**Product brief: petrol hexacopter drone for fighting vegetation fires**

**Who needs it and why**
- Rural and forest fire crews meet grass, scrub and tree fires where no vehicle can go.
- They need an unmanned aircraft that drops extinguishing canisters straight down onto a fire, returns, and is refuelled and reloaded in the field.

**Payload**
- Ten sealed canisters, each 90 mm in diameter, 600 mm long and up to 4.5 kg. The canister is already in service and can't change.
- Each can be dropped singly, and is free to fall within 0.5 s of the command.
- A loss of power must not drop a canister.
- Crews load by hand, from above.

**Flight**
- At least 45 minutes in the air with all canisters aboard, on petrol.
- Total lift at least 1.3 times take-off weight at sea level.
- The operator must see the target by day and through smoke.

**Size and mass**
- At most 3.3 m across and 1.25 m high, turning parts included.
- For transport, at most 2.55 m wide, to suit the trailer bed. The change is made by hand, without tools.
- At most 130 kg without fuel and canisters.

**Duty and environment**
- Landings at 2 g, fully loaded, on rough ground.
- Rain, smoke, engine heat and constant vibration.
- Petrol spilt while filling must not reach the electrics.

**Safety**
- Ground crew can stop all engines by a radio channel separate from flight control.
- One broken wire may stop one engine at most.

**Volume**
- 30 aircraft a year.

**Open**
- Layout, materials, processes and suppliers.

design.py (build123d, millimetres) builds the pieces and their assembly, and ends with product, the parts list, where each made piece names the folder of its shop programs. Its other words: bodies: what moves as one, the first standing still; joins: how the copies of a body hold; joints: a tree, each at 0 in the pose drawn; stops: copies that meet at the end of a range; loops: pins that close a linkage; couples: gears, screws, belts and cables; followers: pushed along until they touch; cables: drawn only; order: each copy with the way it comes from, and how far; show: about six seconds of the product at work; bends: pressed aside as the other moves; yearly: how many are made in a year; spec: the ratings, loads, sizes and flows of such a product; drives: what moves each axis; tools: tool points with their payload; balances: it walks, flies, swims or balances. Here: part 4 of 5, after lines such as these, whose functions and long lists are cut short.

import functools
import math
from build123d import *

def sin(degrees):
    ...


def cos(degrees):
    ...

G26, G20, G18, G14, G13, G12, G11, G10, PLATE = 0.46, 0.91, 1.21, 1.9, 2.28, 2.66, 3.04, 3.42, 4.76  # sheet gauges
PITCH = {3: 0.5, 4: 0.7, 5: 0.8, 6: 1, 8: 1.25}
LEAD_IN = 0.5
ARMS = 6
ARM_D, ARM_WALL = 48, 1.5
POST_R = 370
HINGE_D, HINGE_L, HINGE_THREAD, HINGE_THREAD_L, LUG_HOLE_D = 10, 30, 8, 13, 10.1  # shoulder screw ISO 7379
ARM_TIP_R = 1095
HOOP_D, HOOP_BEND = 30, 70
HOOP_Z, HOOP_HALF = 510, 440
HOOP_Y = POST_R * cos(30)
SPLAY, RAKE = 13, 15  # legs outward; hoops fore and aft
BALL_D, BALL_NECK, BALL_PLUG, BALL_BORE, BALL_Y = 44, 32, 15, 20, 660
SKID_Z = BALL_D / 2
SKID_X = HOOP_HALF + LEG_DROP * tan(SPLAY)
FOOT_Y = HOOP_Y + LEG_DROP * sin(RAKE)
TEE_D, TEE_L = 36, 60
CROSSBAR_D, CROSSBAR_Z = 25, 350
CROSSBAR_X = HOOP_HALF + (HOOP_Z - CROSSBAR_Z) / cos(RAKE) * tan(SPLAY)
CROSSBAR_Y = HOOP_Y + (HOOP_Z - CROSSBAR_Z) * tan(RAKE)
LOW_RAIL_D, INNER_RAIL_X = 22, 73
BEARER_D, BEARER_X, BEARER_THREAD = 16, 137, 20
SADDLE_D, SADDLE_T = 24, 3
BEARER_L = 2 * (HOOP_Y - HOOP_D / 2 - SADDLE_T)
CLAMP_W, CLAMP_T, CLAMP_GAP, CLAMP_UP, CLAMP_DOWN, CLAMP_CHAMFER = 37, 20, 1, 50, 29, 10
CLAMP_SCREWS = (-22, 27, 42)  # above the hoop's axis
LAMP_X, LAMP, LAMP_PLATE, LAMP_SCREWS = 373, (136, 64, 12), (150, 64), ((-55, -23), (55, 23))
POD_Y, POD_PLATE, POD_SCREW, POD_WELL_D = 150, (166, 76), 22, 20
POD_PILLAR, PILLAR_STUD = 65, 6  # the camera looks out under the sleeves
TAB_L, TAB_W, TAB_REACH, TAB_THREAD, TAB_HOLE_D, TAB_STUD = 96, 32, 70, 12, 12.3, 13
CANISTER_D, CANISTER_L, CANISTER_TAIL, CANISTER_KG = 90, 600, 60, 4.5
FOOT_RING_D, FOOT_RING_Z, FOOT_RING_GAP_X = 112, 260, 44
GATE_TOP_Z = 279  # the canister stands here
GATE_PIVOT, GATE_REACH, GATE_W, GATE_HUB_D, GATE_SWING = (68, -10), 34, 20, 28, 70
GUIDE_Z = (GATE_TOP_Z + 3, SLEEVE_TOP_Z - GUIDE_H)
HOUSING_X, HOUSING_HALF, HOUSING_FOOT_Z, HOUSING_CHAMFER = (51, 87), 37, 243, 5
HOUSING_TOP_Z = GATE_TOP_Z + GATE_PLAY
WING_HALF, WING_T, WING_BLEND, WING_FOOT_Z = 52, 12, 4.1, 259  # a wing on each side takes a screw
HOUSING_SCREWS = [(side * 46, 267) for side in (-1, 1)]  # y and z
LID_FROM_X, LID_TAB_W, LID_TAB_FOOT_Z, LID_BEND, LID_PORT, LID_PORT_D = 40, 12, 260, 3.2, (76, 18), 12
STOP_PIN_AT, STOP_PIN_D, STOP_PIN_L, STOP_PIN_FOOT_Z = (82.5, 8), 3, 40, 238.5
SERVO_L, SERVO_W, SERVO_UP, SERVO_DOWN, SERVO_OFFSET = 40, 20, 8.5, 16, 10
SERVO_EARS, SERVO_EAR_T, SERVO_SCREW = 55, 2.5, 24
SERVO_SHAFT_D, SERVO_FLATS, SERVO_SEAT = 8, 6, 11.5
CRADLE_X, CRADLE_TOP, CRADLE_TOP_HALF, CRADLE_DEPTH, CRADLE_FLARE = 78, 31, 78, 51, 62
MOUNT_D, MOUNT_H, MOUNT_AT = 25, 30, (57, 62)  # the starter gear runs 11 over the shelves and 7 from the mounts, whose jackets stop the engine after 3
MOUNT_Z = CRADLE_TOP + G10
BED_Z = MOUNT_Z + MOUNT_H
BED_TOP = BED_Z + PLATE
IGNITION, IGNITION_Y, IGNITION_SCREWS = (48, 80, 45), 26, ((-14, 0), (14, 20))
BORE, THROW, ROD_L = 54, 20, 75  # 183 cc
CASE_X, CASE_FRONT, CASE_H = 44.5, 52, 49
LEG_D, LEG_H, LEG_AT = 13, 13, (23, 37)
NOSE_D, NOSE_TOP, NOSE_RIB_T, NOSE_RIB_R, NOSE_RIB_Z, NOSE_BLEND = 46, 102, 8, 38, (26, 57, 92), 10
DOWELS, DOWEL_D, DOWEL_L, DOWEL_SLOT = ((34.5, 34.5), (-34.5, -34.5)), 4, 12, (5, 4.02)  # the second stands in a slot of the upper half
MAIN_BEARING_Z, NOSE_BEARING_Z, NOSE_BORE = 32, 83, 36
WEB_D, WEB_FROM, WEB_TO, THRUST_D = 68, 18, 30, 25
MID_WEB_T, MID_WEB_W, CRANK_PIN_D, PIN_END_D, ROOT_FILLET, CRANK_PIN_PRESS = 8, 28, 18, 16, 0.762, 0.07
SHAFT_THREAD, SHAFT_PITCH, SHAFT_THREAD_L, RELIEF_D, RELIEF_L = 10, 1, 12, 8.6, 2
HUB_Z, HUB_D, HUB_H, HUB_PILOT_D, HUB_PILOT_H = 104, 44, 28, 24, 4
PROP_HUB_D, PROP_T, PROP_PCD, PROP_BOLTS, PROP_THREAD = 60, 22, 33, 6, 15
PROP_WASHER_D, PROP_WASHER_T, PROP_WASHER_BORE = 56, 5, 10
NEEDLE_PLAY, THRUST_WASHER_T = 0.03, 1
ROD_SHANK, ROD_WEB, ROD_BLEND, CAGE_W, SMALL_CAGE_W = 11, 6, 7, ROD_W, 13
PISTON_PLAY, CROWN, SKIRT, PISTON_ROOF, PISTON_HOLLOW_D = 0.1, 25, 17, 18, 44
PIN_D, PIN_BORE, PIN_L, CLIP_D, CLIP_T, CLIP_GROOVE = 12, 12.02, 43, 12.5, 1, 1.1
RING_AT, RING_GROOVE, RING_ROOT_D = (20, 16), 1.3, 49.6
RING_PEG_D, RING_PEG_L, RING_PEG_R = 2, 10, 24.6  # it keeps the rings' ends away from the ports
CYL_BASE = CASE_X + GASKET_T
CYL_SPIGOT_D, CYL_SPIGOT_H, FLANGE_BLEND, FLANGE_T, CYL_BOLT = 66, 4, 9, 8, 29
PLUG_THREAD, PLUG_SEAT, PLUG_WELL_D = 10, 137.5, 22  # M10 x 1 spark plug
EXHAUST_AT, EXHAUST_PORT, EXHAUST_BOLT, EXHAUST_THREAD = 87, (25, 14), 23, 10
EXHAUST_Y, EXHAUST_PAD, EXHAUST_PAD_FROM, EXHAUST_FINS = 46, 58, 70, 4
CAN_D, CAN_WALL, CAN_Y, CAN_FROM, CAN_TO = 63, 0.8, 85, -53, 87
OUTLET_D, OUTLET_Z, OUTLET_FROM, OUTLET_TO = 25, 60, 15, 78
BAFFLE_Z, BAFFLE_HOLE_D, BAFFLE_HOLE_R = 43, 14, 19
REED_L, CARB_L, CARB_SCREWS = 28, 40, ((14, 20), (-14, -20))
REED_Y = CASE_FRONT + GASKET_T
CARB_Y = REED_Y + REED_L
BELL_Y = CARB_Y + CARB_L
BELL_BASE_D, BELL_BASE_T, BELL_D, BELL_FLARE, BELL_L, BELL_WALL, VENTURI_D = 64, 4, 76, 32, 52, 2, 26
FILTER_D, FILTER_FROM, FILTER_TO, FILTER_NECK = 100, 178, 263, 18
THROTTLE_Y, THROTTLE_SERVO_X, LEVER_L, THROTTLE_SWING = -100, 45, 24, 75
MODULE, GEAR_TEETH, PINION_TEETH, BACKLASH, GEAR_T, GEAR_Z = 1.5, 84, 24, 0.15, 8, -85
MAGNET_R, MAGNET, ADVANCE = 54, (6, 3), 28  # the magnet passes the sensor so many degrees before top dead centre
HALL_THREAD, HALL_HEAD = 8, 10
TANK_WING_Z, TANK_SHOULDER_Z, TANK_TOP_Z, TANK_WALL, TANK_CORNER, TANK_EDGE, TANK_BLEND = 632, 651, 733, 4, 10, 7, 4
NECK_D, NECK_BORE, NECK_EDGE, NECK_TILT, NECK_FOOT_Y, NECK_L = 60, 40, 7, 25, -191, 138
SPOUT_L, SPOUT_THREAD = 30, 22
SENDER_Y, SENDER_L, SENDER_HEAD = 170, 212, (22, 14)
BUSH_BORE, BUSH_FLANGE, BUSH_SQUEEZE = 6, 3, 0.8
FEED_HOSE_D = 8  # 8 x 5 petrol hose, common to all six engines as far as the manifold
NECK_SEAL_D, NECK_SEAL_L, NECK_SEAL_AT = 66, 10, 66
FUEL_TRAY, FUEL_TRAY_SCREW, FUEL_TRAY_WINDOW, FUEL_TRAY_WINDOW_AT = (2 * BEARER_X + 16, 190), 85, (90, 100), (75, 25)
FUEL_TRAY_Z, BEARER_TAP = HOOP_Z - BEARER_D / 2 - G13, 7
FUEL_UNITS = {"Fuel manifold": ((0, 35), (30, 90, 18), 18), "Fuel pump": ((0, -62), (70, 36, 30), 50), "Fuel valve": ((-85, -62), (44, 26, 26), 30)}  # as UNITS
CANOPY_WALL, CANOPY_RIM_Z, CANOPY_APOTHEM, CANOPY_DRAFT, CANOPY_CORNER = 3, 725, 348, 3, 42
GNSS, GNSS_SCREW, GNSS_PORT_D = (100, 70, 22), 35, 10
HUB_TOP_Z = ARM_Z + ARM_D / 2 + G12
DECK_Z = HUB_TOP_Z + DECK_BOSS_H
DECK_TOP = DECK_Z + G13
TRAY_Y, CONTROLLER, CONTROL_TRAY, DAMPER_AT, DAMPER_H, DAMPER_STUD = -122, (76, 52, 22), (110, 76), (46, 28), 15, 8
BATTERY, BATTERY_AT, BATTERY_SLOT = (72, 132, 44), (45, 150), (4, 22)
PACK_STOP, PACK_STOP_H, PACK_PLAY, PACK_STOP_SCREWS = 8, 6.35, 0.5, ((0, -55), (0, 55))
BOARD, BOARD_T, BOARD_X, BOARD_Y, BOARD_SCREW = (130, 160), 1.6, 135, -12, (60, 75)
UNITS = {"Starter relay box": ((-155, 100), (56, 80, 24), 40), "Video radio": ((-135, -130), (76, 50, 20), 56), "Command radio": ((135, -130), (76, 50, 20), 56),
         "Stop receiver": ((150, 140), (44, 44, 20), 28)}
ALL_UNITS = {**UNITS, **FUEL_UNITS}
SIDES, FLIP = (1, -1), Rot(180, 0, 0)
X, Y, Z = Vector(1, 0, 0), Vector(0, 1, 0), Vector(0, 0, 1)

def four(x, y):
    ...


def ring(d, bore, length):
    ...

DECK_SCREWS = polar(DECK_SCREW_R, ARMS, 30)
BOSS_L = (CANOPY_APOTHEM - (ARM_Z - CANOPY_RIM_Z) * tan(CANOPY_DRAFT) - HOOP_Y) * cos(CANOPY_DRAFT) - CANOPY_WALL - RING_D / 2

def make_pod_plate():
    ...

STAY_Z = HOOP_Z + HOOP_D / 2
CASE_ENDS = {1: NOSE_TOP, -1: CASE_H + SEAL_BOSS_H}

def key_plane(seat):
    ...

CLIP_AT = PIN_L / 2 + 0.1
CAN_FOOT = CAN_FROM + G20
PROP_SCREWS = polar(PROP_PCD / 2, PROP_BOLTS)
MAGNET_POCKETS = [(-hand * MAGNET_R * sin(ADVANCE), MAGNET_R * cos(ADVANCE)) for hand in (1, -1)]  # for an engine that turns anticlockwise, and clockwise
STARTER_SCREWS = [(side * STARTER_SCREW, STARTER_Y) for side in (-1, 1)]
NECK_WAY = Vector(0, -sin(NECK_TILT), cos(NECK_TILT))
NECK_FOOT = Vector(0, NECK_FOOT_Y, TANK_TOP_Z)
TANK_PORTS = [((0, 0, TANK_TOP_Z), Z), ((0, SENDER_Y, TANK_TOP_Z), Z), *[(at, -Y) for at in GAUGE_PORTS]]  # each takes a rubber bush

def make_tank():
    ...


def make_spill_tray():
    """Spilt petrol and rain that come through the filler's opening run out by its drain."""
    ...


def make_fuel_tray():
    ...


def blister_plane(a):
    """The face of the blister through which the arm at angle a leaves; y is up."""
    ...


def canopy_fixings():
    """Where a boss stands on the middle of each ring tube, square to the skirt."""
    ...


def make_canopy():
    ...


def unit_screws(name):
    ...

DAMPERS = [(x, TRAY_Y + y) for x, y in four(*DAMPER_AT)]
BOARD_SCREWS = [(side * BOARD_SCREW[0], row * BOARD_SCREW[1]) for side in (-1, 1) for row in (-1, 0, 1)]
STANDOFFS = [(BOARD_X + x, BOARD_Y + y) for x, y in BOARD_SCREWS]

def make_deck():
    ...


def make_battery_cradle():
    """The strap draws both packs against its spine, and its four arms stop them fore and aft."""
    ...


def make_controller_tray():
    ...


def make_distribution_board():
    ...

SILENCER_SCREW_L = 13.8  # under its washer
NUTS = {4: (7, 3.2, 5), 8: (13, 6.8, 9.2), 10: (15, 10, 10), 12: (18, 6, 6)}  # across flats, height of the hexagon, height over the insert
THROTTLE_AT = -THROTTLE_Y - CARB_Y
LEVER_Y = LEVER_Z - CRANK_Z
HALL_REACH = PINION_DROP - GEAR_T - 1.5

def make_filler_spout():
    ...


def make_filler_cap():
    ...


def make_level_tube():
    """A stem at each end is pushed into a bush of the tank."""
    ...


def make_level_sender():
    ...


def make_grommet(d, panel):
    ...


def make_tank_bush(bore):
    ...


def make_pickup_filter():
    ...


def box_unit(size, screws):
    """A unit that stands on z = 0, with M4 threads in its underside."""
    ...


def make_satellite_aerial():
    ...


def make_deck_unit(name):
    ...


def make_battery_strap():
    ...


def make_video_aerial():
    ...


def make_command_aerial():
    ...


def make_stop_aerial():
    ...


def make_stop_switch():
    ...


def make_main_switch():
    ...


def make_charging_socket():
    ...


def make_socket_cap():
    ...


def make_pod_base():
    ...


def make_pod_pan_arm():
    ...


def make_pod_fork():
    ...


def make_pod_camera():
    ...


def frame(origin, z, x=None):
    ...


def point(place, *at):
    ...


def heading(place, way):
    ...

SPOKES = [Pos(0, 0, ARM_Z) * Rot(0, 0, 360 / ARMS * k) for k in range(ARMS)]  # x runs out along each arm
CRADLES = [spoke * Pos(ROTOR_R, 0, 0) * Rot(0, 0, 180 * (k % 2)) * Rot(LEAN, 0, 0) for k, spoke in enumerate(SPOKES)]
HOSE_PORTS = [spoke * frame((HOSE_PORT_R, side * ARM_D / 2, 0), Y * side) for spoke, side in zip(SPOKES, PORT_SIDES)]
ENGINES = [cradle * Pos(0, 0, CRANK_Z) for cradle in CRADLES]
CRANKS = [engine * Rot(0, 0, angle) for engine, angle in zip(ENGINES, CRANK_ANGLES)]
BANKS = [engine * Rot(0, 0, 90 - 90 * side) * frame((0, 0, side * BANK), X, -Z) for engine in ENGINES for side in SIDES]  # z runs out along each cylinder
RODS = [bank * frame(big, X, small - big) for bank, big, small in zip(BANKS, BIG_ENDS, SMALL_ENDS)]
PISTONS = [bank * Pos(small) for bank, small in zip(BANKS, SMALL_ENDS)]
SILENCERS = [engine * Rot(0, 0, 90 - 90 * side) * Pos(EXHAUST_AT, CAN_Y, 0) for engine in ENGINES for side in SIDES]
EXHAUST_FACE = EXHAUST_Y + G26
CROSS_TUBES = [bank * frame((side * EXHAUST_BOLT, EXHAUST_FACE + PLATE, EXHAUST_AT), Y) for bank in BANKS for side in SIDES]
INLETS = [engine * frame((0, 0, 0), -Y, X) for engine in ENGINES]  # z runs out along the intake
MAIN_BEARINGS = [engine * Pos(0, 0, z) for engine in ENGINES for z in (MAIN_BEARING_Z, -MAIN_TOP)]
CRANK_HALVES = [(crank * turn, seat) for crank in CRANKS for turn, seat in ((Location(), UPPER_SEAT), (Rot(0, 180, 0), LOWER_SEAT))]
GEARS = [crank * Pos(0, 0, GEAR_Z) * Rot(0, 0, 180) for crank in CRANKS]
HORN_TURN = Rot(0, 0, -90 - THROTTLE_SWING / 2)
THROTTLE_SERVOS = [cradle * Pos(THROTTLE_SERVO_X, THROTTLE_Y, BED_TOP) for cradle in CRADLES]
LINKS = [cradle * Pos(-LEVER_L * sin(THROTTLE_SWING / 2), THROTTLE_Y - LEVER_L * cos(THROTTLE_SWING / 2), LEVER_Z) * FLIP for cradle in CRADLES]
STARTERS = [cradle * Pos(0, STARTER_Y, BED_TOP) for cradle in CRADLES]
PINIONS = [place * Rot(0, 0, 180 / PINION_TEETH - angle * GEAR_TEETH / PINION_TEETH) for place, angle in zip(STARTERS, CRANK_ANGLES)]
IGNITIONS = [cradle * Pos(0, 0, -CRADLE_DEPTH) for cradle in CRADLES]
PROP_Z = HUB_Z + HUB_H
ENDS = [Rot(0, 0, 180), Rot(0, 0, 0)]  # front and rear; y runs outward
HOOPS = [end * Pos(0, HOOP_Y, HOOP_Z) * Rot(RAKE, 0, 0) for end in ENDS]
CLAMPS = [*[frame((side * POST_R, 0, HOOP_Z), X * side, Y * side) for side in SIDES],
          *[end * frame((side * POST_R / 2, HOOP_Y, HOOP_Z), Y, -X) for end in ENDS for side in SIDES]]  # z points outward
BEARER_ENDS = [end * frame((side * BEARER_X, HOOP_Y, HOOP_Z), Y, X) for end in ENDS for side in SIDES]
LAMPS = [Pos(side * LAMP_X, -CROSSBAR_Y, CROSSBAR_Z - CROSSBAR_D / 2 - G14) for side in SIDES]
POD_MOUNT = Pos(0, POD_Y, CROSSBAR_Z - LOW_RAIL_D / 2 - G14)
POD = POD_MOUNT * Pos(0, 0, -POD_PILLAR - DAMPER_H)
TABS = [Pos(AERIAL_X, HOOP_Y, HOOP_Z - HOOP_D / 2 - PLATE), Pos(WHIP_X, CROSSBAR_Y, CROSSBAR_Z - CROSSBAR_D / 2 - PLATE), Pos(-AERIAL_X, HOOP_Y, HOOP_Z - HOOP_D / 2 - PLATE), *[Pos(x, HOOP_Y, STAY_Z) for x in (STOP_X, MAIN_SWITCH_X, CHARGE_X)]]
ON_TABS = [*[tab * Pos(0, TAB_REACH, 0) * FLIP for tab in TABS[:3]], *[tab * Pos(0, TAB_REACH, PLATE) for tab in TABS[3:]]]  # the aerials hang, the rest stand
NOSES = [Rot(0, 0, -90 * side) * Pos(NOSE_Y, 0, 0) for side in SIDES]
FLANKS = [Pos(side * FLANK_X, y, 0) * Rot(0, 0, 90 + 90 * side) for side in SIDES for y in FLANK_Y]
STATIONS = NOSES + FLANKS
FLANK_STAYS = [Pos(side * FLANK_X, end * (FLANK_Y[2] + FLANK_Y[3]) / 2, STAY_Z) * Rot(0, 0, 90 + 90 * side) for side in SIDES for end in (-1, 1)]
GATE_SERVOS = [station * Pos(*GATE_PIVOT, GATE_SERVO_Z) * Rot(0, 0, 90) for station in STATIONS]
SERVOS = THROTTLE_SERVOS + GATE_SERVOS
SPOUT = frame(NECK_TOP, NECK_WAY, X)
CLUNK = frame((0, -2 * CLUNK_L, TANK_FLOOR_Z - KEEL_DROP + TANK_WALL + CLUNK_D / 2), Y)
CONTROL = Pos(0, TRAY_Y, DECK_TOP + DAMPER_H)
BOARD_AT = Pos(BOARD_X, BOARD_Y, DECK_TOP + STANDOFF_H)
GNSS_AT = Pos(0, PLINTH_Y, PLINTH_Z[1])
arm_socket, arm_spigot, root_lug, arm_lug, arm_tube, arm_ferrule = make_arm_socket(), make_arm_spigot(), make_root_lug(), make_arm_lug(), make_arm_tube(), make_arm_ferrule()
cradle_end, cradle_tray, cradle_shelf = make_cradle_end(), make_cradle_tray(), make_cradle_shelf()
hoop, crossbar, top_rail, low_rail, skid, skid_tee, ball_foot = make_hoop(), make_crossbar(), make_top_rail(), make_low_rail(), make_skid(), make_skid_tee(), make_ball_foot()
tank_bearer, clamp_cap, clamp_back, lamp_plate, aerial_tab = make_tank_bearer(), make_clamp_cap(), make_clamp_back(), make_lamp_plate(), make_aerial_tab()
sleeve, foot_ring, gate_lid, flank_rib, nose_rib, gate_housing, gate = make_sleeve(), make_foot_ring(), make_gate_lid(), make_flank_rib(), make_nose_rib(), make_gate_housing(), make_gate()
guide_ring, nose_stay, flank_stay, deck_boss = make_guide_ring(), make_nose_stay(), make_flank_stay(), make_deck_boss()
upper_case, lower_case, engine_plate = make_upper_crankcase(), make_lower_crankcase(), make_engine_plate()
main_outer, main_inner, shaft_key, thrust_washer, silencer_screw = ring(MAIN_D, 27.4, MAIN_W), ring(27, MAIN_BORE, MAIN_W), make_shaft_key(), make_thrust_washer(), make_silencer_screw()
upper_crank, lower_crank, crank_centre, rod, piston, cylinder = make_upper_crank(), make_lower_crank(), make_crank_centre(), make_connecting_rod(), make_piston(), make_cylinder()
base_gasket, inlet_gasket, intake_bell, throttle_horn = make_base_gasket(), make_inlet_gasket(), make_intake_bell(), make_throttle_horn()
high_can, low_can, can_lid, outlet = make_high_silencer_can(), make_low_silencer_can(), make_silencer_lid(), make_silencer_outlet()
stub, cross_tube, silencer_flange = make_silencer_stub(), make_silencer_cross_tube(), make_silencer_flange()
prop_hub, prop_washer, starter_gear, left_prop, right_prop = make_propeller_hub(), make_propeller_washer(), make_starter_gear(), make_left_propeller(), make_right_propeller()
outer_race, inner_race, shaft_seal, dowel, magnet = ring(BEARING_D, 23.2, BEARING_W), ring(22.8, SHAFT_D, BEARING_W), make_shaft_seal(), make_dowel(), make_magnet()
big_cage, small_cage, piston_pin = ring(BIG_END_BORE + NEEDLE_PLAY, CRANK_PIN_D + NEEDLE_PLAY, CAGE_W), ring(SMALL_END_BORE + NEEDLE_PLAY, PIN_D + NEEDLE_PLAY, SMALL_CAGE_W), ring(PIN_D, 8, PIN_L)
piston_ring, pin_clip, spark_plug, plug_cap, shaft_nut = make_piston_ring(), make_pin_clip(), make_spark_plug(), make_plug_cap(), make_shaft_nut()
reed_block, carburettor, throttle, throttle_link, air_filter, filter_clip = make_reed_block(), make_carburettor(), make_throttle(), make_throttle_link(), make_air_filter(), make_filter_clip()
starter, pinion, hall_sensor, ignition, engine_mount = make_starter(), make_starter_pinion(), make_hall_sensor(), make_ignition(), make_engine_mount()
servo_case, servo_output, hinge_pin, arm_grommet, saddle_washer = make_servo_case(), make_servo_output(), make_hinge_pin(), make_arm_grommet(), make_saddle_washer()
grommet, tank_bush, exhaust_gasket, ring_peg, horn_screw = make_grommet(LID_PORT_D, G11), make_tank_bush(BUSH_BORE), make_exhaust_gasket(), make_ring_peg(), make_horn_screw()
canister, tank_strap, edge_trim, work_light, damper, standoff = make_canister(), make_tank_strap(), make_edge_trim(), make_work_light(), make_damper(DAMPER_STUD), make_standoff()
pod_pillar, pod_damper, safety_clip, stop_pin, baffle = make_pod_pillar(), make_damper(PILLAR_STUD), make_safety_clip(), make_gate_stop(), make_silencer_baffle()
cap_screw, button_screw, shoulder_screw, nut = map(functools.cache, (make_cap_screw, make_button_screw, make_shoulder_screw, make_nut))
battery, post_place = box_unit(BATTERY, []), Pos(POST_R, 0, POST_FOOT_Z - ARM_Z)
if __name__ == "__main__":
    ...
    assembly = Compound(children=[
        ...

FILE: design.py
        *[spoke * frame((ARM_TIP_R, 0, 0), X) * arm_ferrule for spoke in SPOKES],  # Arm ferrule
        *[place * arm_grommet for place in [*[cradle * frame((0, side * ARM_D / 2, 0), Y * side) for cradle in CRADLES for side in SIDES], *HOSE_PORTS]],  # Arm grommet
        *[cradle * frame((side * CRADLE_X - G14 / 2, 0, 0), X, Y) * cradle_end for cradle in CRADLES for side in SIDES],  # Cradle end
        *[place * cradle_tray for place in IGNITIONS],  # Cradle tray
        *[cradle * Pos(0, side * MOUNT_AT[1], CRADLE_TOP) * cradle_shelf for cradle in CRADLES for side in SIDES],  # Cradle shelf
        *[place * hoop for place in HOOPS],  # Hoop
        *[end * frame((-CROSSBAR_X, CROSSBAR_Y, CROSSBAR_Z), X, (0, -sin(RAKE), cos(RAKE))) * crossbar for end in ENDS],  # Crossbar
        *[frame((side * POST_R, -HOOP_Y, HOOP_Z), Y, X) * top_rail for side in SIDES],  # Top rail
        *[frame((side * x, -CROSSBAR_Y, CROSSBAR_Z), Y, X) * low_rail for x in (POST_R, INNER_RAIL_X) for side in SIDES],  # Low rail
        *[frame((side * SKID_X, BALL_NECK - BALL_Y, SKID_Z), Y) * skid for side in SIDES],  # Skid
        *[frame((side * SKID_X, end * FOOT_Y - TEE_L / 2, SKID_Z), Y) * skid_tee for side in SIDES for end in SIDES],  # Skid tee
        *[frame((side * SKID_X, end * BALL_Y, SKID_Z), Y * -end) * ball_foot for side in SIDES for end in SIDES],  # Ball foot
        *[frame((side * BEARER_X, -BEARER_L / 2, HOOP_Z), Y, -Z) * tank_bearer for side in SIDES],  # Tank bearer
        *[place * turn * saddle_washer for place in BEARER_ENDS for turn in (Location(), FLIP)],  # Saddle washer
        *[place * Pos(0, 0, HOOP_D / 2 + SADDLE_T) * button_screw(8, 50) for place in BEARER_ENDS],  # Bearer screw
        *[place * clamp_cap for place in CLAMPS],  # Clamp cap
        *[place * Rot(0, 180, 0) * clamp_back for place in CLAMPS],  # Clamp back
        *[place * Pos(0, y, CLAMP_T) * button_screw(5, 40) for place in CLAMPS for y in CLAMP_SCREWS],  # Clamp screw
        *[place * lamp_plate for place in LAMPS],  # Lamp plate
        *[place * FLIP * work_light for place in LAMPS],  # Work light
        *[place * Pos(x, y, G14) * button_screw(4, 8) for place in LAMPS for x, y in LAMP_SCREWS],  # Lamp screw
        POD_MOUNT * make_pod_plate(),  # Pod plate-1
        POD_MOUNT * make_grommet(POD_WELL_D, G14),  # Pod grommet-1
        *[POD * Pos(x, y, DAMPER_H) * pod_pillar for x, y in four(POD_SCREW, POD_SCREW)],  # Pod pillar
        *[POD * Pos(x, y, 0) * pod_damper for x, y in four(POD_SCREW, POD_SCREW)],  # Pod damper
        POD * make_pod_base(),  # Pod base-1
        POD * make_pod_pan_arm(),  # Pod pan arm-1
        POD * make_pod_fork(),  # Pod fork-1
        POD * make_pod_camera(),  # Pod camera-1
        *[POD_MOUNT * Pos(x, y, G14) * button_screw(4, 8) for x, y in four(POD_SCREW, POD_SCREW)],  # Pod screw
        *[place * aerial_tab for place in TABS],  # Aerial tab
        ON_TABS[0] * make_video_aerial(),  # Video aerial-1
        ON_TABS[1] * make_command_aerial(),  # Command aerial-1
        ON_TABS[2] * make_stop_aerial(),  # Stop aerial-1
        ON_TABS[3] * make_stop_switch(),  # Stop switch-1
        ON_TABS[4] * make_main_switch(),  # Main switch-1
        ON_TABS[5] * make_charging_socket(),  # Charging socket-1
        ON_TABS[5] * make_socket_cap(),  # Socket cap-1
        *[place * Pos(0, 0, -PLATE) * FLIP * nut(12) for place in ON_TABS],  # Panel nut
        *[station * sleeve for station in STATIONS],  # Sleeve
        *[station * Pos(0, 0, FOOT_RING_Z) * foot_ring for station in STATIONS],  # Foot ring
        *[station * Pos(0, 0, z) * guide_ring for station in STATIONS for z in GUIDE_Z],  # Guide ring
        *[station * gate_lid for station in STATIONS],  # Gate lid
        *[station * Pos(*LID_PORT, HOUSING_TOP_Z) * grommet for station in STATIONS],  # Lid grommet
        *[station * frame((0, -G11 / 2, 0), Y, -X) * nose_rib for station in NOSES],  # Nose rib
        *[station * frame((0, G11 / 2, 0), -Y, X) * flank_rib for station in FLANKS],  # Flank rib
        *[station * Pos(0, 0, STAY_Z) * Rot(0, 0, 180) * nose_stay for station in NOSES],  # Nose stay
        *[place * flank_stay for place in FLANK_STAYS],  # Flank stay
        *[station * gate_housing for station in STATIONS],  # Gate housing
        *[place * Pos(0, 0, SERVO_SEAT) * Rot(0, 0, 90) * gate for place in GATE_SERVOS],  # Gate
        *[station * frame((HOUSING_X[0] + WING_T, *at), X) * cap_screw(5, 16) for station in STATIONS for at in HOUSING_SCREWS],  # Housing screw
        *[station * Pos(*STOP_PIN_AT, STOP_PIN_FOOT_Z) * stop_pin for station in STATIONS],  # Gate stop
        *[station * Pos(0, 0, GATE_TOP_Z) * canister for station in STATIONS],  # Canister
        *[place * servo_case for place in GATE_SERVOS],  # Gate servo case
        *[place * Rot(0, 0, 90) * servo_output for place in GATE_SERVOS],  # Gate servo output
        *[place * servo_case for place in THROTTLE_SERVOS],  # Servo case
        *[place * HORN_TURN * servo_output for place in THROTTLE_SERVOS],  # Servo output
        *[place * Pos(SERVO_OFFSET + side * SERVO_SCREW, 0, SERVO_EAR_T) * cap_screw(3, 8) for place in SERVOS for side in SIDES],  # Servo screw
        *[cradle * Pos(x, y, MOUNT_Z) * engine_mount for cradle in CRADLES for x, y in four(*MOUNT_AT)],  # Engine mount
        *[cradle * Pos(x, y, CRADLE_TOP) * FLIP * button_screw(6, 10) for cradle in CRADLES for x, y in four(*MOUNT_AT)],  # Shelf screw
        *[cradle * Pos(x, y, BED_TOP) * button_screw(6, 12) for cradle in CRADLES for x, y in four(*MOUNT_AT)],  # Plate screw
        *[cradle * Pos(0, 0, BED_Z) * engine_plate for cradle in CRADLES],  # Engine plate
        *[cradle * Pos(x, y, BED_Z) * FLIP * cap_screw(6, 80) for cradle in CRADLES for x, y in four(*LEG_AT)],  # Case bolt
        *[engine * upper_case for engine in ENGINES],  # Upper crankcase
        *[engine * lower_case for engine in ENGINES],  # Lower crankcase
        *[engine * Pos(x, y, -DOWEL_L / 2) * dowel for engine in ENGINES for x, y in DOWELS],  # Case dowel
        *[engine * Pos(0, 0, NOSE_BEARING_Z) * outer_race for engine in ENGINES],  # Bearing outer ring
        *[engine * Pos(0, 0, NOSE_BEARING_Z) * inner_race for engine in ENGINES],  # Bearing inner ring
        *[place * main_outer for place in MAIN_BEARINGS],  # Main bearing outer ring
        *[place * main_inner for place in MAIN_BEARINGS],  # Main bearing inner ring
        *[engine * place * shaft_seal for engine in ENGINES for place in (Pos(0, 0, NOSE_TOP) * FLIP, Pos(0, 0, -CASE_ENDS[-1]))],  # Shaft seal
        *[crank * upper_crank for crank in CRANKS],  # Upper crank
        *[crank * Rot(0, 180, 0) * lower_crank for crank in CRANKS],  # Lower crank
        *[crank * crank_centre for crank in CRANKS],  # Crank centre
        *[half * Pos(THROW, 0, z) * thrust_washer for half, _ in CRANK_HALVES for z in (MID_WEB_T / 2, WEB_FROM - THRUST_WASHER_T)],  # Thrust washer
        *[half * Location(key_plane(seat)) * shaft_key for half, seat in CRANK_HALVES],  # Shaft key
        *[place * rod for place in RODS],  # Connecting rod
        *[place * Pos(0, 0, -CAGE_W / 2) * big_cage for place in RODS],  # Big end cage
        *[place * Pos(ROD_L, 0, -SMALL_CAGE_W / 2) * small_cage for place in RODS],  # Small end cage
        *[place * piston for place in PISTONS],  # Piston
        *[place * frame((-PIN_L / 2, 0, 0), X) * piston_pin for place in PISTONS],  # Piston pin
        *[place * frame((side * (CLIP_AT + 0.05), 0, 0), X * side) * pin_clip for place in PISTONS for side in SIDES],  # Pin clip
        *[place * Pos(0, 0, z + 0.05) * piston_ring for place in PISTONS for z in RING_AT],  # Piston ring
        *[place * Pos(0, -RING_PEG_R, CROWN) * ring_peg for place in PISTONS],  # Ring peg
        *[bank * Pos(0, 0, CASE_X) * base_gasket for bank in BANKS],  # Base gasket
        *[bank * cylinder for bank in BANKS],  # Cylinder
        *[bank * Pos(x, y, CYL_BASE + FLANGE_T) * cap_screw(5, 16) for bank in BANKS for x, y in four(CYL_BOLT, CYL_BOLT)],  # Cylinder screw
        *[bank * Pos(0, 0, PLUG_SEAT) * spark_plug for bank in BANKS],  # Spark plug
        *[bank * Pos(0, 0, PLUG_SEAT) * plug_cap for bank in BANKS],  # Plug cap
        *[place * Pos(0, 0, CAN_FOOT) * high_can for place in SILENCERS[::2]],  # High silencer can
        *[place * Pos(0, 0, CAN_FOOT) * low_can for place in SILENCERS[1::2]],  # Low silencer can
        *[place * Pos(0, 0, z) * can_lid for place in SILENCERS for z in (CAN_FROM, CAN_TO - G20)],  # Silencer lid
        *[place * Pos(0, 0, BAFFLE_Z) * baffle for place in SILENCERS],  # Silencer baffle
        *[place * frame((0, OUTLET_FROM, OUTLET_Z), Y) * outlet for place in SILENCERS],  # Silencer outlet
        *[bank * frame((0, EXHAUST_Y, EXHAUST_AT), Y, X) * exhaust_gasket for bank in BANKS],  # Exhaust gasket
        *[bank * frame((0, EXHAUST_FACE + LEAD_IN, EXHAUST_AT), Y) * stub for bank in BANKS],  # Silencer stub
        *[bank * frame((0, EXHAUST_FACE, EXHAUST_AT), Y, X) * silencer_flange for bank in BANKS],  # Silencer flange
        *[place * cross_tube for place in CROSS_TUBES],  # Silencer cross tube
        *[place * silencer_screw for place in CROSS_TUBES],  # Silencer screw
        *[inlet * Pos(0, 0, CASE_FRONT) * inlet_gasket for inlet in INLETS],  # Inlet gasket
        *[inlet * Pos(0, 0, REED_Y) * reed_block for inlet in INLETS],  # Reed block
        *[inlet * Pos(0, 0, CARB_Y) * carburettor for inlet in INLETS],  # Carburettor
        *[inlet * Pos(0, 0, CARB_Y) * throttle for inlet in INLETS],  # Throttle
        *[inlet * Pos(0, 0, BELL_Y) * intake_bell for inlet in INLETS],  # Intake bell
        *[inlet * Pos(x, y, BELL_Y + BELL_BASE_T) * cap_screw(5, 80) for inlet in INLETS for x, y in CARB_SCREWS],  # Carburettor screw
        *[inlet * air_filter for inlet in INLETS],  # Air filter
        *[inlet * Pos(0, 0, FILTER_FROM - FILTER_NECK + 2) * filter_clip for inlet in INLETS],  # Filter clip
        *[place * Pos(0, 0, SERVO_SEAT) * HORN_TURN * throttle_horn for place in THROTTLE_SERVOS],  # Throttle horn
        *[place * Pos(0, 0, SERVO_SEAT + PLATE) * horn_screw for place in THROTTLE_SERVOS],  # Horn screw
        *[place * throttle_link for place in LINKS],  # Throttle link
        *[place * Pos(x, 0, 0) * shoulder_screw(3) for place in LINKS for x in (0, THROTTLE_SERVO_X)],  # Link screw
        *[place * starter for place in STARTERS[::2]],  # Left starter
        *[place * starter for place in STARTERS[1::2]],  # Right starter
        *[place * pinion for place in PINIONS[::2]],  # Left starter pinion
        *[place * pinion for place in PINIONS[1::2]],  # Right starter pinion
        *[cradle * Pos(x, y, BED_TOP + 5) * cap_screw(4, 10) for cradle in CRADLES for x, y in STARTER_SCREWS],  # Starter screw
        *[place * starter_gear for place in GEARS],  # Starter gear
        *[place * Pos(*MAGNET_POCKETS[k % 2], GEAR_T - MAGNET[1]) * magnet for k, place in enumerate(GEARS)],  # Timing magnet
        *[cradle * Pos(0, -MAGNET_R, BED_TOP) * hall_sensor for cradle in CRADLES],  # Hall sensor
        *[half * Pos(0, 0, seat[1]) * shaft_nut for half, seat in CRANK_HALVES],  # Shaft nut
        *[crank * Pos(0, 0, HUB_Z) * prop_hub for crank in CRANKS],  # Propeller hub
        *[crank * Pos(0, 0, PROP_Z) * left_prop for crank in CRANKS[::2]],  # Left propeller
        *[crank * Pos(0, 0, PROP_Z) * right_prop for crank in CRANKS[1::2]],  # Right propeller
        *[crank * Pos(0, 0, PROP_Z + PROP_T) * prop_washer for crank in CRANKS],  # Propeller washer
        *[crank * Pos(x, y, PROP_Z + PROP_T + PROP_WASHER_T) * button_screw(5, 40) for crank in CRANKS for x, y in PROP_SCREWS],  # Propeller screw
        *[place * ignition for place in IGNITIONS],  # Ignition unit
        *[place * Pos(x, y, -IGNITION[2]) * FLIP * cap_screw(4, 55) for place in IGNITIONS for x, y in IGNITION_SCREWS],  # Ignition screw
        make_tank(),  # Tank-1
        SPOUT * make_filler_spout(),  # Filler spout-1
        SPOUT * Pos(0, 0, SPOUT_L) * make_filler_cap(),  # Filler cap-1
        make_level_tube(),  # Level tube-1
        Pos(0, SENDER_Y, TANK_TOP_Z + BUSH_FLANGE) * make_level_sender(),  # Level sender-1
        frame(*TANK_PORTS[0]) * make_tank_bush(FEED_HOSE_D),  # Pickup bush-1
        *[frame(at, way) * tank_bush for at, way in TANK_PORTS[1:]],  # Tank bush
        make_spill_tray(),  # Spill tray-1
        frame(NECK_FOOT + NECK_WAY * NECK_SEAL_AT, NECK_WAY) * ring(NECK_SEAL_D + BUSH_SQUEEZE, NECK_D - BUSH_SQUEEZE, NECK_SEAL_L),  # Neck seal-1
        Pos(0, 0, FUEL_TRAY_Z) * make_fuel_tray(),  # Fuel tray-1
        *[Pos(x, y, FUEL_TRAY_Z) * FLIP * button_screw(4, 8) for x, y in four(BEARER_X, FUEL_TRAY_SCREW)],  # Fuel tray screw
        *[Pos(x, y, FUEL_TRAY_Z + G13) * button_screw(4, 8) for name in FUEL_UNITS for x, y in unit_screws(name)],  # Fuel unit screw
        CLUNK * make_pickup_filter(),  # Pickup filter-1
        *[end * tank_strap for end in ENDS],  # Tank strap
        Pos(0, 0, DECK_Z) * make_deck(),  # Deck-1
        *[Pos(x, y, HUB_TOP_Z) * deck_boss for x, y in DECK_SCREWS],  # Deck boss
        *[Pos(x, y, DECK_TOP) * button_screw(5, 10) for x, y in DECK_SCREWS],  # Deck screw
        Pos(*FUEL_UNITS["Fuel manifold"][0], FUEL_TRAY_Z) * FLIP * make_deck_unit("Fuel manifold"),  # Fuel manifold-1
        Pos(*FUEL_UNITS["Fuel pump"][0], FUEL_TRAY_Z) * FLIP * make_deck_unit("Fuel pump"),  # Fuel pump-1
        Pos(*FUEL_UNITS["Fuel valve"][0], FUEL_TRAY_Z) * FLIP * make_deck_unit("Fuel valve"),  # Fuel valve-1
        Pos(*UNITS["Starter relay box"][0], DECK_TOP) * make_deck_unit("Starter relay box"),  # Starter relay box-1
        Pos(*UNITS["Video radio"][0], DECK_TOP) * make_deck_unit("Video radio"),  # Video radio-1
        Pos(*UNITS["Command radio"][0], DECK_TOP) * make_deck_unit("Command radio"),  # Command radio-1
        Pos(*UNITS["Stop receiver"][0], DECK_TOP) * make_deck_unit("Stop receiver"),  # Stop receiver-1
        *[Pos(x, y, DECK_Z) * FLIP * button_screw(4, 8) for name in UNITS for x, y in unit_screws(name)],  # Unit screw
        *[Pos(x, y, DECK_TOP) * damper for x, y in DAMPERS],  # Controller damper
        *[Pos(x, y, DECK_Z) * FLIP * nut(4) for x, y in DAMPERS],  # Damper nut
        CONTROL * make_controller_tray(),  # Controller tray-1
        *[CONTROL * Pos(x, y, G13) * button_screw(4, 8) for x, y in four(*DAMPER_AT)],  # Damper screw
        CONTROL * Pos(0, 0, G13) * box_unit(CONTROLLER, []),  # Flight controller-1
        *[Pos(side * BATTERY_AT[0], BATTERY_AT[1], DECK_TOP) * battery for side in SIDES],  # Battery
        Pos(0, BATTERY_AT[1], DECK_TOP) * make_battery_strap(),  # Battery strap-1
        Pos(0, BATTERY_AT[1], DECK_TOP) * make_battery_cradle(),  # Battery cradle-1
        *[Pos(x, BATTERY_AT[1] + y, DECK_Z) * FLIP * button_screw(4, 8) for x, y in PACK_STOP_SCREWS],  # Cradle screw
        *[Pos(x, y, DECK_Z) * standoff for x, y in STANDOFFS],  # Board standoff
        BOARD_AT * make_distribution_board(),  # Distribution board-1
        *[BOARD_AT * Pos(x, y, BOARD_T) * button_screw(3, 6) for x, y in BOARD_SCREWS],  # Board screw
        make_canopy(),  # Canopy-1
        *[Location(blister_plane(a)) * edge_trim for a in range(0, 360, 60)],  # Edge trim
        *[Location(place.offset(BOSS_L + CANOPY_WALL)) * button_screw(4, 10) for place in canopy_fixings()],  # Canopy screw
        GNSS_AT * make_satellite_aerial(),  # Satellite aerial-1
        *[GNSS_AT * Pos(side * GNSS_SCREW, 0, -CANOPY_WALL) * FLIP * button_screw(4, 8) for side in SIDES],  # Aerial screw
    ])


# ================================================================ the product
def made(material, finish, *names):
    return {name: {"folder": name.lower().replace(" ", "_"), "material": material, "finish": finish} for name in names}


def bought(what, material, finish, grams, **more):
    return {"bought": what, "material": material, "finish": finish, "grams": grams, **more}


def screws(size, *names, finish="stainless steel"):
    return {name: {"bought": size, "finish": finish} for name in names}


def engine_screws(size, *names):
    return screws(size, *names, finish="zinc steel")


def shoulder(m, grams):
    return bought(f"shoulder screw {m + 1} x 6, M{m} x {m + 1}, 12.9", "alloy steel 12.9", "blackened steel", grams, threads=[thread(True, m, (0, 0, 0), (0, 0, -m - 1))])


def thread(male, d, start, end, pitch=None):
    return {"male": male, "d": d, "pitch": pitch or PITCH[d], "from": list(start), "to": list(end)}


def m4_holes(places, depth=8):
    return [thread(False, 4, (x, y, 0), (x, y, depth)) for x, y in places]


def damper_threads(stud):
    return [thread(True, 4, (0, 0, 0), (0, 0, -stud)), thread(False, 4, (0, 0, DAMPER_H), (0, 0, DAMPER_H - 7))]


def deck_unit(name, what, finish, grams):
    apart = ALL_UNITS[name][2]
    return {name: bought(what, "aluminium", finish, grams, threads=m4_holes([(-apart / 2, 0), (apart / 2, 0)]))}


STAINLESS, DARK_STEEL, ALLOY = "stainless steel 304", "#77757a chrome", "aluminium"
SERVO = "low-profile digital servo 24 V 5 W, 1.6 A at stall, metal gears, ball bearings, 2 N m, 60 deg in 0.06 s"
STRONG_SERVO = "low-profile bus servo 24 V, 1.5 A at stall, metal gears, ball bearings, 5 N m, 60 deg in 0.16 s"
NOSE_BEARING, MAIN_BEARING = "ball bearing 6003-2RS C4, 17 x 35 x 10, FKM seals, greased for life", "ball bearing 6004 C4, 20 x 42 x 12, open"
CARBURETTOR = "diaphragm pump carburettor, 26 mm venturi"
LEFT_STARTER, RIGHT_STARTER = [f"geared starter motor 24 V 400 W with throw-in pinion m1.5 z24, turning {way}" for way in ("clockwise", "anticlockwise")]
POD_UNIT = "three-axis servo motor gimbal 24 V 18 W with 10x camera and 640 thermal imager"
LATCH = "weld-on toggle latch 155 x 28 for tube, wire bail, finger eye and staple, stainless, 1600 N"
PANEL_THREAD = [thread(True, TAB_THREAD, (0, 0, 0), (0, 0, -TAB_STUD), 1)]
# Every screw without a lock nut is set with medium thread locker. Shoulder screws are class 12.9, blackened; the others of engine and propeller are class 10.9, zinc plated; the rest A2-70.
# The crankcase halves are closed with flange sealant. They are warmed to 110 C to take the bearings, and the upper one slides over the crank with both of its own still warm, so that no force passes through the balls; the seals go on last, over the tapers.
PIECES = {
    **made(STAINLESS, DARK_STEEL, "Hub plate", "Root tube", "Ring tube", "Outer rail", "Flank post", "Leading post", "Trailing post", "Brace", "Weld boss", "Deck boss", "Arm socket", "Arm spigot", "Root lug", "Arm lug",
           "Arm tube", "Arm ferrule", "Cradle end", "Cradle tray", "Cradle shelf", "Hoop", "Crossbar", "Top rail", "Low rail", "Skid", "Skid tee", "Ball foot", "Lamp plate", "Pod plate", "Aerial tab",
           "Sleeve", "Foot ring", "Guide ring", "Gate lid", "Nose rib", "Flank rib", "Nose stay", "Flank stay",
           "High silencer can", "Low silencer can", "Silencer lid", "Silencer baffle", "Silencer outlet", "Silencer stub", "Silencer flange", "Silencer cross tube"),

    **made("aluminium 6061-T6", ALLOY, "Tank bearer", "Clamp cap", "Clamp back", "Engine plate", "Cylinder", "Intake bell", "Throttle horn", "Battery cradle"),
    **made("aluminium A356", ALLOY, "Upper crankcase", "Lower crankcase", "Piston"),
    **made("aluminium 6061-T6", "#6d6b6c anodised aluminium", "Gate housing"),
    **made("wear steel 450 HB", "zinc steel", "Gate"),
    **made("PA12", "black plastic", "Spill tray"),
    **made("aluminium 7075-T6", ALLOY, "Starter gear", "Propeller hub", "Propeller washer"),
    **made("aluminium 5052-H32", ALLOY, "Deck", "Controller tray", "Fuel tray"),
    **made("case-hardening steel 16MnCr5", "steel", "Upper crank", "Lower crank", "Crank centre", "Connecting rod"),
    **made("copper", "copper", "Exhaust gasket"),
    **made("card", "grey card", "Base gasket", "Inlet gasket"),  # petrol-proof aramid fibre jointing, good to 250 C
    **made("HDPE", "#4c545b plastic", "Tank"),
    **made("ABS", "#b3201a paint", "Canopy"),
    **made("FR4", "green", "Distribution board"),
    **engine_screws("ISO4762 M6x80", "Case bolt"), **engine_screws("ISO7380 M5x40", "Propeller screw"),
    **engine_screws("ISO4762 M5x16", "Cylinder screw"), **engine_screws("ISO4762 M5x80", "Carburettor screw"), **engine_screws("ISO4762 M4x10", "Starter screw"),
    **screws("ISO7040 M8", "Hinge nut"), **screws("ISO7380 M8x50", "Bearer screw"),
    **screws("ISO7380 M6x10", "Shelf screw"), **screws("ISO7380 M6x12", "Plate screw"), **screws("ISO7380 M5x40", "Clamp screw"), **screws("ISO7380 M5x10", "Deck screw"),
    **screws("ISO10511 M4", "Damper nut"), **screws("ISO4035 M12x1", "Panel nut"),
    **screws("ISO7380 M4x8", "Lamp screw", "Pod screw", "Unit screw", "Fuel unit screw", "Fuel tray screw", "Cradle screw", "Damper screw", "Aerial screw"), **screws("ISO7380 M4x10", "Canopy screw"),
    **screws("ISO4762 M5x16", "Housing screw"), **screws("ISO4762 M4x55", "Ignition screw"),
    **screws("ISO4762 M3x8", "Servo screw"), **screws("ISO7380 M3x6", "Board screw"),
    "Link screw": shoulder(3, 1.6),
    "Hinge pin": bought("shoulder screw 10 x 30, M8, ISO 7379, A2", STAINLESS, "stainless steel", 33, threads=[thread(True, HINGE_THREAD, (0, 0, 0), (0, 0, -HINGE_THREAD_L))]),
    "Horn screw": bought("washer-head socket screw M3 x 6, head 9", STAINLESS, "stainless steel", 1, threads=[thread(True, 3, (0, 0, 0), (0, 0, -6))]),
    "Case dowel": {"bought": "ISO2338 4x12"}, "Board standoff": {"bought": "STANDOFF M3x10"},
    "Timing magnet": bought("samarium cobalt disc magnet 6 x 3, 300 C", "samarium cobalt", "nickel", 0.7),
    "Gate stop": bought("grooved pin ISO 8740 3 x 40, A2", STAINLESS, "stainless steel", 2.2),
    "Ring peg": bought("grooved pin ISO 8740 2 x 10", "steel", "steel", 0.25),
    "Bearing outer ring": bought(NOSE_BEARING, "bearing steel 100Cr6", "steel", 27), "Bearing inner ring": bought(NOSE_BEARING, "bearing steel 100Cr6", "steel", 12),
    "Main bearing outer ring": bought(MAIN_BEARING, "bearing steel 100Cr6", "steel", 47), "Main bearing inner ring": bought(MAIN_BEARING, "bearing steel 100Cr6", "steel", 22),
    "Shaft nut": bought("all-metal flange lock nut M10 x 1, class 10", "steel", "zinc steel", 11, threads=[thread(False, SHAFT_THREAD, (0, 0, 0), (0, 0, NUTS[SHAFT_THREAD][2]), SHAFT_PITCH)]),
    "Shaft key": bought("parallel key DIN 6885 A 4 x 4 x 10", "steel C45", "steel", 1.1),
    "Thrust washer": bought("big end thrust washer 18 x 28 x 1, hardened, silver plated", "bearing steel 100Cr6", "steel", 2.7),
    "Silencer screw": bought("socket screw M5 x 16, A4-80, with captive wedge-lock washer", "stainless steel 316", "stainless steel", 4.5, threads=[thread(True, 5, (0, 0, 0), (0, 0, -SILENCER_SCREW_L))]),
    "Lid grommet": bought("push-in rubber grommet for a 12 mm hole, 12 x 8, 3 mm panel", "rubber", "black rubber", 1),
    "Pod grommet": bought("push-in rubber grommet for a 20 mm hole, 20 x 16, 2 mm panel", "rubber", "black rubber", 1.5),
    "Shaft seal": bought("rotary shaft seal 17 x 30 x 7, type A, FKM", "rubber FKM", "black rubber", 7.4),
    "Big end cage": bought("crank pin needle roller cage KZK 18x24x12, silver plated", "bearing steel 100Cr6", "steel", 12),
    "Small end cage": bought("piston pin needle roller cage KBK 12x17x13, steel cage", "bearing steel 100Cr6", "steel", 8),
    "Piston pin": bought("piston pin 12 x 43, hardened and ground", "case-hardening steel 16MnCr5", "steel", 21),
    "Pin clip": bought("bore circlip DIN 472 12 x 1, groove 12.5 x 1.1", "spring steel", "blackened spring steel", 0.4, flexible=True),
    "Piston ring": bought("two-stroke piston ring 54 x 1.2, notched inside for a peg", "spring steel", "blackened steel", 3, flexible=True),
    "Spark plug": bought("spark plug CM6, M10 x 1", "steel", "white plastic", 14, threads=[thread(True, PLUG_THREAD, (0, 0, 0), (0, 0, -8.6), 1)]),
    "Plug cap": bought("shielded spark plug cap with head temperature probe", "silicone", ALLOY, 22),
    "Reed block": bought("reed valve block, 28 mm, with pulse passage and seals", "aluminium", ALLOY, 95),
    "Carburettor": bought(CARBURETTOR, "aluminium", ALLOY, 190),
    "Throttle": bought(CARBURETTOR, "brass", "zinc steel", 28, threads=[thread(False, 3, *[(-LEVER_L * sin(THROTTLE_SWING / 2), y, THROTTLE_AT + LEVER_L * cos(THROTTLE_SWING / 2)) for y in (LEVER_Y, LEVER_Y + PLATE)])]),
    "Throttle link": bought("ball link rod, 45 mm between eyes", "stainless steel", "stainless steel", 6),
    "Air filter": bought("drum air filter 100 x 85 with a 76 mm rubber neck", "foam", "#4a5963 plastic", 110),
    "Filter clip": bought("worm drive hose clip 70-90", "stainless steel", "blackened steel", 26),
    "Left starter": bought(LEFT_STARTER, "aluminium", ALLOY, 620), "Left starter pinion": bought(LEFT_STARTER, "steel", "steel", 80),
    "Right starter": bought(RIGHT_STARTER, "aluminium", ALLOY, 620), "Right starter pinion": bought(RIGHT_STARTER, "steel", "steel", 80),
    "Hall sensor": bought("Hall sensor M8 x 1, 5 V", "brass", "nickel", 14, threads=[thread(True, HALL_THREAD, (0, 0, 0), (0, 0, -HALL_REACH), 1)]),
    "Ignition unit": bought("twin CDI ignition unit 24 V 7 W with programmable timing, cut input and one serial output for speed and both head temperatures", "aluminium", "#6d6b6c paint", 220),
    "Engine mount": bought("captive fail-safe rubber mount 25 x 30, M6 both ends, metal jacket that snubs at 3 mm", "silicone", ALLOY, 36, threads=[thread(False, 6, (0, 0, 0), (0, 0, 8.5)), thread(False, 6, (0, 0, MOUNT_H), (0, 0, MOUNT_H - 8.5))]),
    "Left propeller": bought("carbon propeller 880 x 330, anticlockwise, six M5", "carbon laminate", "#454e53 paint", 380),
    "Right propeller": bought("carbon propeller 880 x 330, clockwise, six M5", "carbon laminate", "#454e53 paint", 380),
    "Servo case": bought(SERVO, "aluminium", "grey anodised aluminium", 58),
    "Servo output": bought(SERVO, "steel", "steel", 5, threads=[thread(False, 3, (0, 0, SERVO_SEAT + PLATE - 0.1), (0, 0, SERVO_SEAT + PLATE - 8.1))]),
    "Gate servo case": bought(STRONG_SERVO, "aluminium", "grey anodised aluminium", 60), "Gate servo output": bought(STRONG_SERVO, "steel", "steel", 5),
    "Latch base": bought(LATCH, STAINLESS, DARK_STEEL, 80), "Latch lever": bought(LATCH, STAINLESS, DARK_STEEL, 42), "Latch bail": bought(LATCH, "stainless spring steel 301", DARK_STEEL, 18),
    "Latch keeper": bought("weld-on catch plate for tube and a 4 mm bail, stainless, 1600 N", STAINLESS, DARK_STEEL, 23),
    "Safety clip": bought("spring wire safety clip 75 x 2.5", "stainless spring steel 301", DARK_STEEL, 6, flexible=True),
    "Arm grommet": bought("rubber grommet for a 22 mm hole in a tube", "rubber NBR", "black rubber", 1.5),
    "Saddle washer": bought("saddle washer 24 for 30 mm tube, M8", "PA6", "dark grey plastic", 2),
    "Canister": bought("extinguishing canister 90 x 600, sealed", "aluminium", "chrome", 1000 * CANISTER_KG, prop=True, inside="black paint"),
    "Filler cap": bought("vented fuel cap 115, thread 60 x 3", "PA6", "#4d575b plastic", 120, threads=[thread(False, NECK_D, (0, 0, 0), (0, 0, -SPOUT_THREAD), 3)]),
    "Filler spout": bought("spin-weld filler spout for a 40 mm hole, thread 60 x 3", "HDPE", "#4c545b plastic", 22, threads=[thread(True, NECK_D, (0, 0, SPOUT_L), (0, 0, SPOUT_L - SPOUT_THREAD), 3)]),
    "Level tube": bought("fuel sight tube 8 x 5, smoked, with two push-in elbows, 185 between stems", "PA12", "#6f7176 plastic", 14),
    "Level sender": bought("push-in capacitive fuel level probe 7 x 212, 5 V 0.1 W", "aluminium", ALLOY, 30),
    "Neck seal": bought("filler neck sleeve 60 x 66 x 10", "rubber NBR", "black rubber", 9),
    "Pod pillar": bought("hexagon standoff M4 x 65, 8 across flats, male and female", STAINLESS, DARK_STEEL, 28, threads=[thread(True, 4, (0, 0, 0), (0, 0, -PILLAR_STUD)), thread(False, 4, (0, 0, POD_PILLAR), (0, 0, POD_PILLAR - 10))]),
    "Pod damper": bought("waisted bonded silicone mount 12 x 15 M4, 3 N/mm, stud 6 mm and tapped hole", "silicone", "black rubber", 4, threads=damper_threads(PILLAR_STUD)),
    "Socket cap": bought("sealing screw cap for GX12", "zinc", "nickel", 5, threads=[thread(False, TAB_THREAD, (0, 0, 2), (0, 0, 9), 1)]),
    "Tank bush": bought("push-in tank bush for a 12 mm hole and 6 mm hose", "rubber NBR", "black rubber", 1.5),
    "Pickup bush": bought("push-in tank bush for a 12 mm hole and 8 mm hose", "rubber NBR", "black rubber", 1.3),
    "Pickup filter": bought("weighted fuel pickup filter 16 x 30 with anti-siphon valve", "brass", "brass", 25),
    "Tank strap": bought("padded webbing strap 25 mm with cam buckle", "webbing", "#4c545b fabric", 90, flexible=True),
    "Battery strap": bought("hook and loop strap 20 mm", "webbing", "black fabric", 12, flexible=True),
    "Edge trim": bought("edge trim, white, cut to length", "rubber EPDM", "white rubber", 5),
    "Work light": bought("LED flood light 24 V 18 W", "aluminium", "#6d6b6c paint", 190, threads=m4_holes([(x, -y) for x, y in LAMP_SCREWS])),
    "Pod base": bought(POD_UNIT, "aluminium", "dark grey paint", 170, threads=m4_holes(four(POD_SCREW, POD_SCREW), -8)),
    "Pod pan arm": bought(POD_UNIT, "aluminium", "dark grey paint", 130), "Pod fork": bought(POD_UNIT, "aluminium", "dark grey paint", 110), "Pod camera": bought(POD_UNIT, "aluminium", "dark grey paint", 390),
    "Video aerial": bought("rod aerial 2.4 GHz, M12 x 1 stud", "PC", "#6d6b6c plastic", 70, threads=PANEL_THREAD),
    "Command aerial": bought("whip aerial 840 MHz, M12 x 1 stud", "TPE", "dark grey plastic", 30, threads=PANEL_THREAD),
    "Stop aerial": bought("whip aerial 433 MHz, M12 x 1 stud", "TPE", "dark grey plastic", 35, threads=PANEL_THREAD),
    "Stop switch": bought("latching mushroom stop switch 24 V 3 A, 1 NC and 2 NO, M12 x 1", "PC", "red plastic", 25, threads=PANEL_THREAD),
    "Main switch": bought("two-pole key switch 24 V 1 A, sealed, M12 x 1", "zinc", "nickel", 18, threads=PANEL_THREAD),
    "Charging socket": bought("panel socket GX12, four pins, 5 A, M12 x 1", "zinc", "nickel", 9, threads=[*PANEL_THREAD, thread(True, TAB_THREAD, (0, 0, 2), (0, 0, 8), 1)]),
    "Satellite aerial": bought("GNSS aerial with compass, 5 V 0.5 W", "ASA", "#566266 plastic", 110, threads=m4_holes([(side * GNSS_SCREW, 0) for side in SIDES])),
    **deck_unit("Fuel manifold", "six-way fuel manifold, inlet for 5 mm and outlets for 3 mm bore hose", ALLOY, 90),
    **deck_unit("Fuel pump", "sealed self-priming fuel feed pump 24 V 12 W, 60 L/h at 0.2 bar, with filter and bypass", "black paint", 210),
    **deck_unit("Fuel valve", "sealed fuel shut-off solenoid valve 24 V 5 W, open without power", "dark grey paint", 120),
    **deck_unit("Starter relay box", "sealed six-way starter relay box 24 V 30 A with main contactor", "black paint", 180),
    **deck_unit("Video radio", "video link 2.4 GHz, 24 V 8 W", "dark grey paint", 110),
    **deck_unit("Command radio", "command link 840 MHz with arming contact, 24 V 4 W", "dark grey paint", 90),
    **deck_unit("Stop receiver", "stop receiver 433 MHz with hand transmitter, two-pole stop output and arming contact that hold until reset at the transmitter, 24 V 1 W", "dark grey paint", 80),
    "Flight controller": bought("flight controller with inertial unit, barometer, six speed governors and two supply inputs, 24 V 6 W", "aluminium", "black paint", 130),
    "Controller damper": bought("waisted silicone gel mount 12 x 15 M4, 0.7 N/mm, stud 8 mm and tapped hole", "silicone", "black rubber", 4, threads=damper_threads(DAMPER_STUD)),
    "Battery": bought("lithium pack 6S2P 21700, 22.2 V 10 Ah, with 50 A protection board, balancer, thermistor and current-limited on/off lead", "lithium pack", "blue plastic", 930),
}


def one(name, k=0):
    return f"{name}-{k + 1}"


def several(name, k, each):
    """The copies that belong to unit k, where each unit has so many."""
    return [one(name, k * each + n) for n in range(each)]


def handed(name, k):
    """Left on the engines that turn anticlockwise, right on the others."""
    return one(f"{('Left', 'Right')[k % 2]} {name}", k // 2)


def every(name, count):
    return several(name, 0, count)


def put(copies, way=None, travel=0, place=Location(), **more):
    step = {"put": [copies] if isinstance(copies, str) else copies, **more}
    return step if way is None else {**step, "from": heading(place, way), "travel": travel}


def group(name, *steps):
    return {"group": name, "steps": list(steps)}


def joined(how, *pairs):
    JOINS.extend([a, b, how] for a, b in pairs)


def all_arms(axis, value):
    return {f"{axis} {k + 1}": value for k in range(ARMS)}


SPREAD = all_arms("arm", 0)  # every arm is out before an engine is worked


def joint(name, kind, on, place, axis, at=(0, 0, 0), **more):
    JOINT_LIST.append({"name": name, "type": kind, "on": on, "moves": name, "at": point(place, *at), "axis": heading(place, axis), **more})


BODIES, JOINS, JOINT_LIST, LOOPS, COUPLES, DRIVES, STOPS, FOLLOWERS, BENDS, ORDER = {"frame": []}, [], [], [], [], [], [], [], [], []
POSTS = ["Flank post-1", "Leading post-1", "Trailing post-1", "Flank post-2", "Leading post-2", "Trailing post-2"]
CLAMPED = [(0, "Top rail-1"), (3, "Top rail-2"), (4, "Hoop-1"), (5, "Hoop-1"), (1, "Hoop-2"), (2, "Hoop-2")]  # post and tube in each clamp


def landing_gear():
    """Welded in one jig, then fitted out."""
    steps = [put("Hoop-1"), put("Crossbar-1", -Z, 200, HOOPS[0]), put(every("Top rail", 2), Y, 40), put(every("Low rail", 4), Y, 40),
             group("rear hoop", put("Hoop-2"), put("Crossbar-2", -Z, 200, HOOPS[1])), put("@rear hoop", Y, 60)]
    for n in range(2):
        joined("weld", (one("Crossbar", n), one("Hoop", n)), *[(rail, one("Hoop", n)) for rail in every("Top rail", 2)], *[(rail, one("Crossbar", n)) for rail in every("Low rail", 4)])
        tees, feet = several("Skid tee", n, 2), several("Ball foot", n, 2)
        joined("weld", *[(piece, one("Skid", n)) for piece in tees + feet], (tees[0], "Hoop-2"), (tees[1], "Hoop-1"))
        steps += [group(f"skid {n + 1}", put(one("Skid", n)), *[put(tee, Y * end, 240) for tee, end in zip(tees, SIDES)], *[put(foot, Y * end, 30) for foot, end in zip(feet, SIDES)]), put(f"@skid {n + 1}", -Z, 40)]
    joined("weld", ("Lamp plate-1", "Crossbar-1"), ("Lamp plate-2", "Crossbar-1"), ("Pod plate-1", "Low rail-3"), ("Pod plate-1", "Low rail-4"),
           ("Aerial tab-1", "Hoop-2"), ("Aerial tab-2", "Crossbar-2"), *[(tab, "Hoop-2") for tab in every("Aerial tab", len(TABS))[2:]])
    steps += [put([*every("Lamp plate", 2), "Pod plate-1", *every("Aerial tab", 3)], -Z, 30), put(every("Aerial tab", len(TABS))[3:], Z, 30)]
    for n, station in enumerate(STATIONS):
        rib, tubes = (one("Nose rib", n), (one("Hoop", n), one("Crossbar", n))) if n < 2 else (one("Flank rib", n - 2), (one("Top rail", (n - 2) // 4), one("Low rail", (n - 2) // 4)))
        guides = several("Guide ring", n, 2)
        joined("weld", *[(piece, one("Sleeve", n)) for piece in (rib, one("Foot ring", n), one("Gate lid", n), *guides)], *[(rib, tube) for tube in tubes])
        steps += [group(f"sleeve {n + 1}", put(one("Sleeve", n)), put(guides[0], -Z, 50), put(guides[1], Z, 10), put(one("Foot ring", n), -Z, 30), put(one("Gate lid", n), X, 30, station), put(rib, -X if n < 2 else X, 30, station)),
                  put(f"@sleeve {n + 1}", X if n < 2 else -X, 120, station)]
    for n, station in enumerate(NOSES):
        joined("weld", *[(one("Nose stay", n), one(name, n)) for name in ("Sleeve", "Nose rib", "Hoop")])
        steps.append(put(one("Nose stay", n), -X, 40, station))
    for n, place in enumerate(FLANK_STAYS):
        joined("weld", *[(one("Flank stay", n), piece) for piece in (*several("Sleeve", n + 1, 2), *several("Flank rib", n, 2), one("Top rail", n // 2))])
        steps.append(put(one("Flank stay", n), X, 40, place))
    for n, station in enumerate(STATIONS):
        servo, name = [one("Gate servo case", n), one("Gate servo output", n)], f"gate {n + 1}"
        BODIES[name], BODIES[f"canister {n + 1}"] = [one("Gate", n), one("Gate servo output", n)], [one("Canister", n)]
        joined("snap", (one("Lid grommet", n), one("Gate lid", n)))
        joined("press", (one("Gate stop", n), one("Gate housing", n)))
        joint(name, "hinge", "frame", GATE_SERVOS[n], -Z, range=[0, GATE_SWING])
        joint(f"canister {n + 1}", "slide", "frame", station, -Z, (0, 0, GATE_TOP_Z), range=[0, CANISTER_L + 60], after={name: GATE_SWING}, comes_out=True, holds_by=[one("Gate", n), one("Canister", n)])
        DRIVES.append({"joint": name, "by": servo, "rated": 3, "peak": 5, "speed": 375})  # friction under a canister asks 1.4 N m, and 2.1 at full thrust
        steps += [group(f"release {n + 1}", put(one("Gate housing", n)), put(one("Gate stop", n), Z, 45), put(servo, Z, 45), put(several("Servo screw", ARMS + n, 2), Z, 25), put(one("Gate", n), Z, 15)),
                  {"put": [f"@release {n + 1}"], "path": [heading(station, X * 35), (0, 0, -60)]}, put(several("Housing screw", n, 2), X, 35, station), put(one("Lid grommet", n), Z, 10)]
    joined("snap", ("Pod grommet-1", "Pod plate-1"))
    return steps + [put("Pod grommet-1", Z, 10), put(every("Work light", 2), -Z, 40), {"put": every("Lamp screw", 4), "path": [(0, 0, 45), (0, -200, 0)]},
                    group("pod", put(["Pod base-1", "Pod pan arm-1", "Pod fork-1", "Pod camera-1"]), put(every("Pod damper", 4), Z, 15), put(every("Pod pillar", 4), Z, 15)), put("@pod", -Z, 60), put(every("Pod screw", 4), Z, 45),
                    put(["Video aerial-1", "Command aerial-1", "Stop aerial-1"], -Z, 20), put(["Stop switch-1", "Main switch-1", "Charging socket-1"], Z, 20),
                    put(every("Panel nut", len(TABS))[:3], Z, 15), put(every("Panel nut", len(TABS))[3:], -Z, 15), put("Socket cap-1", Z, 15)]
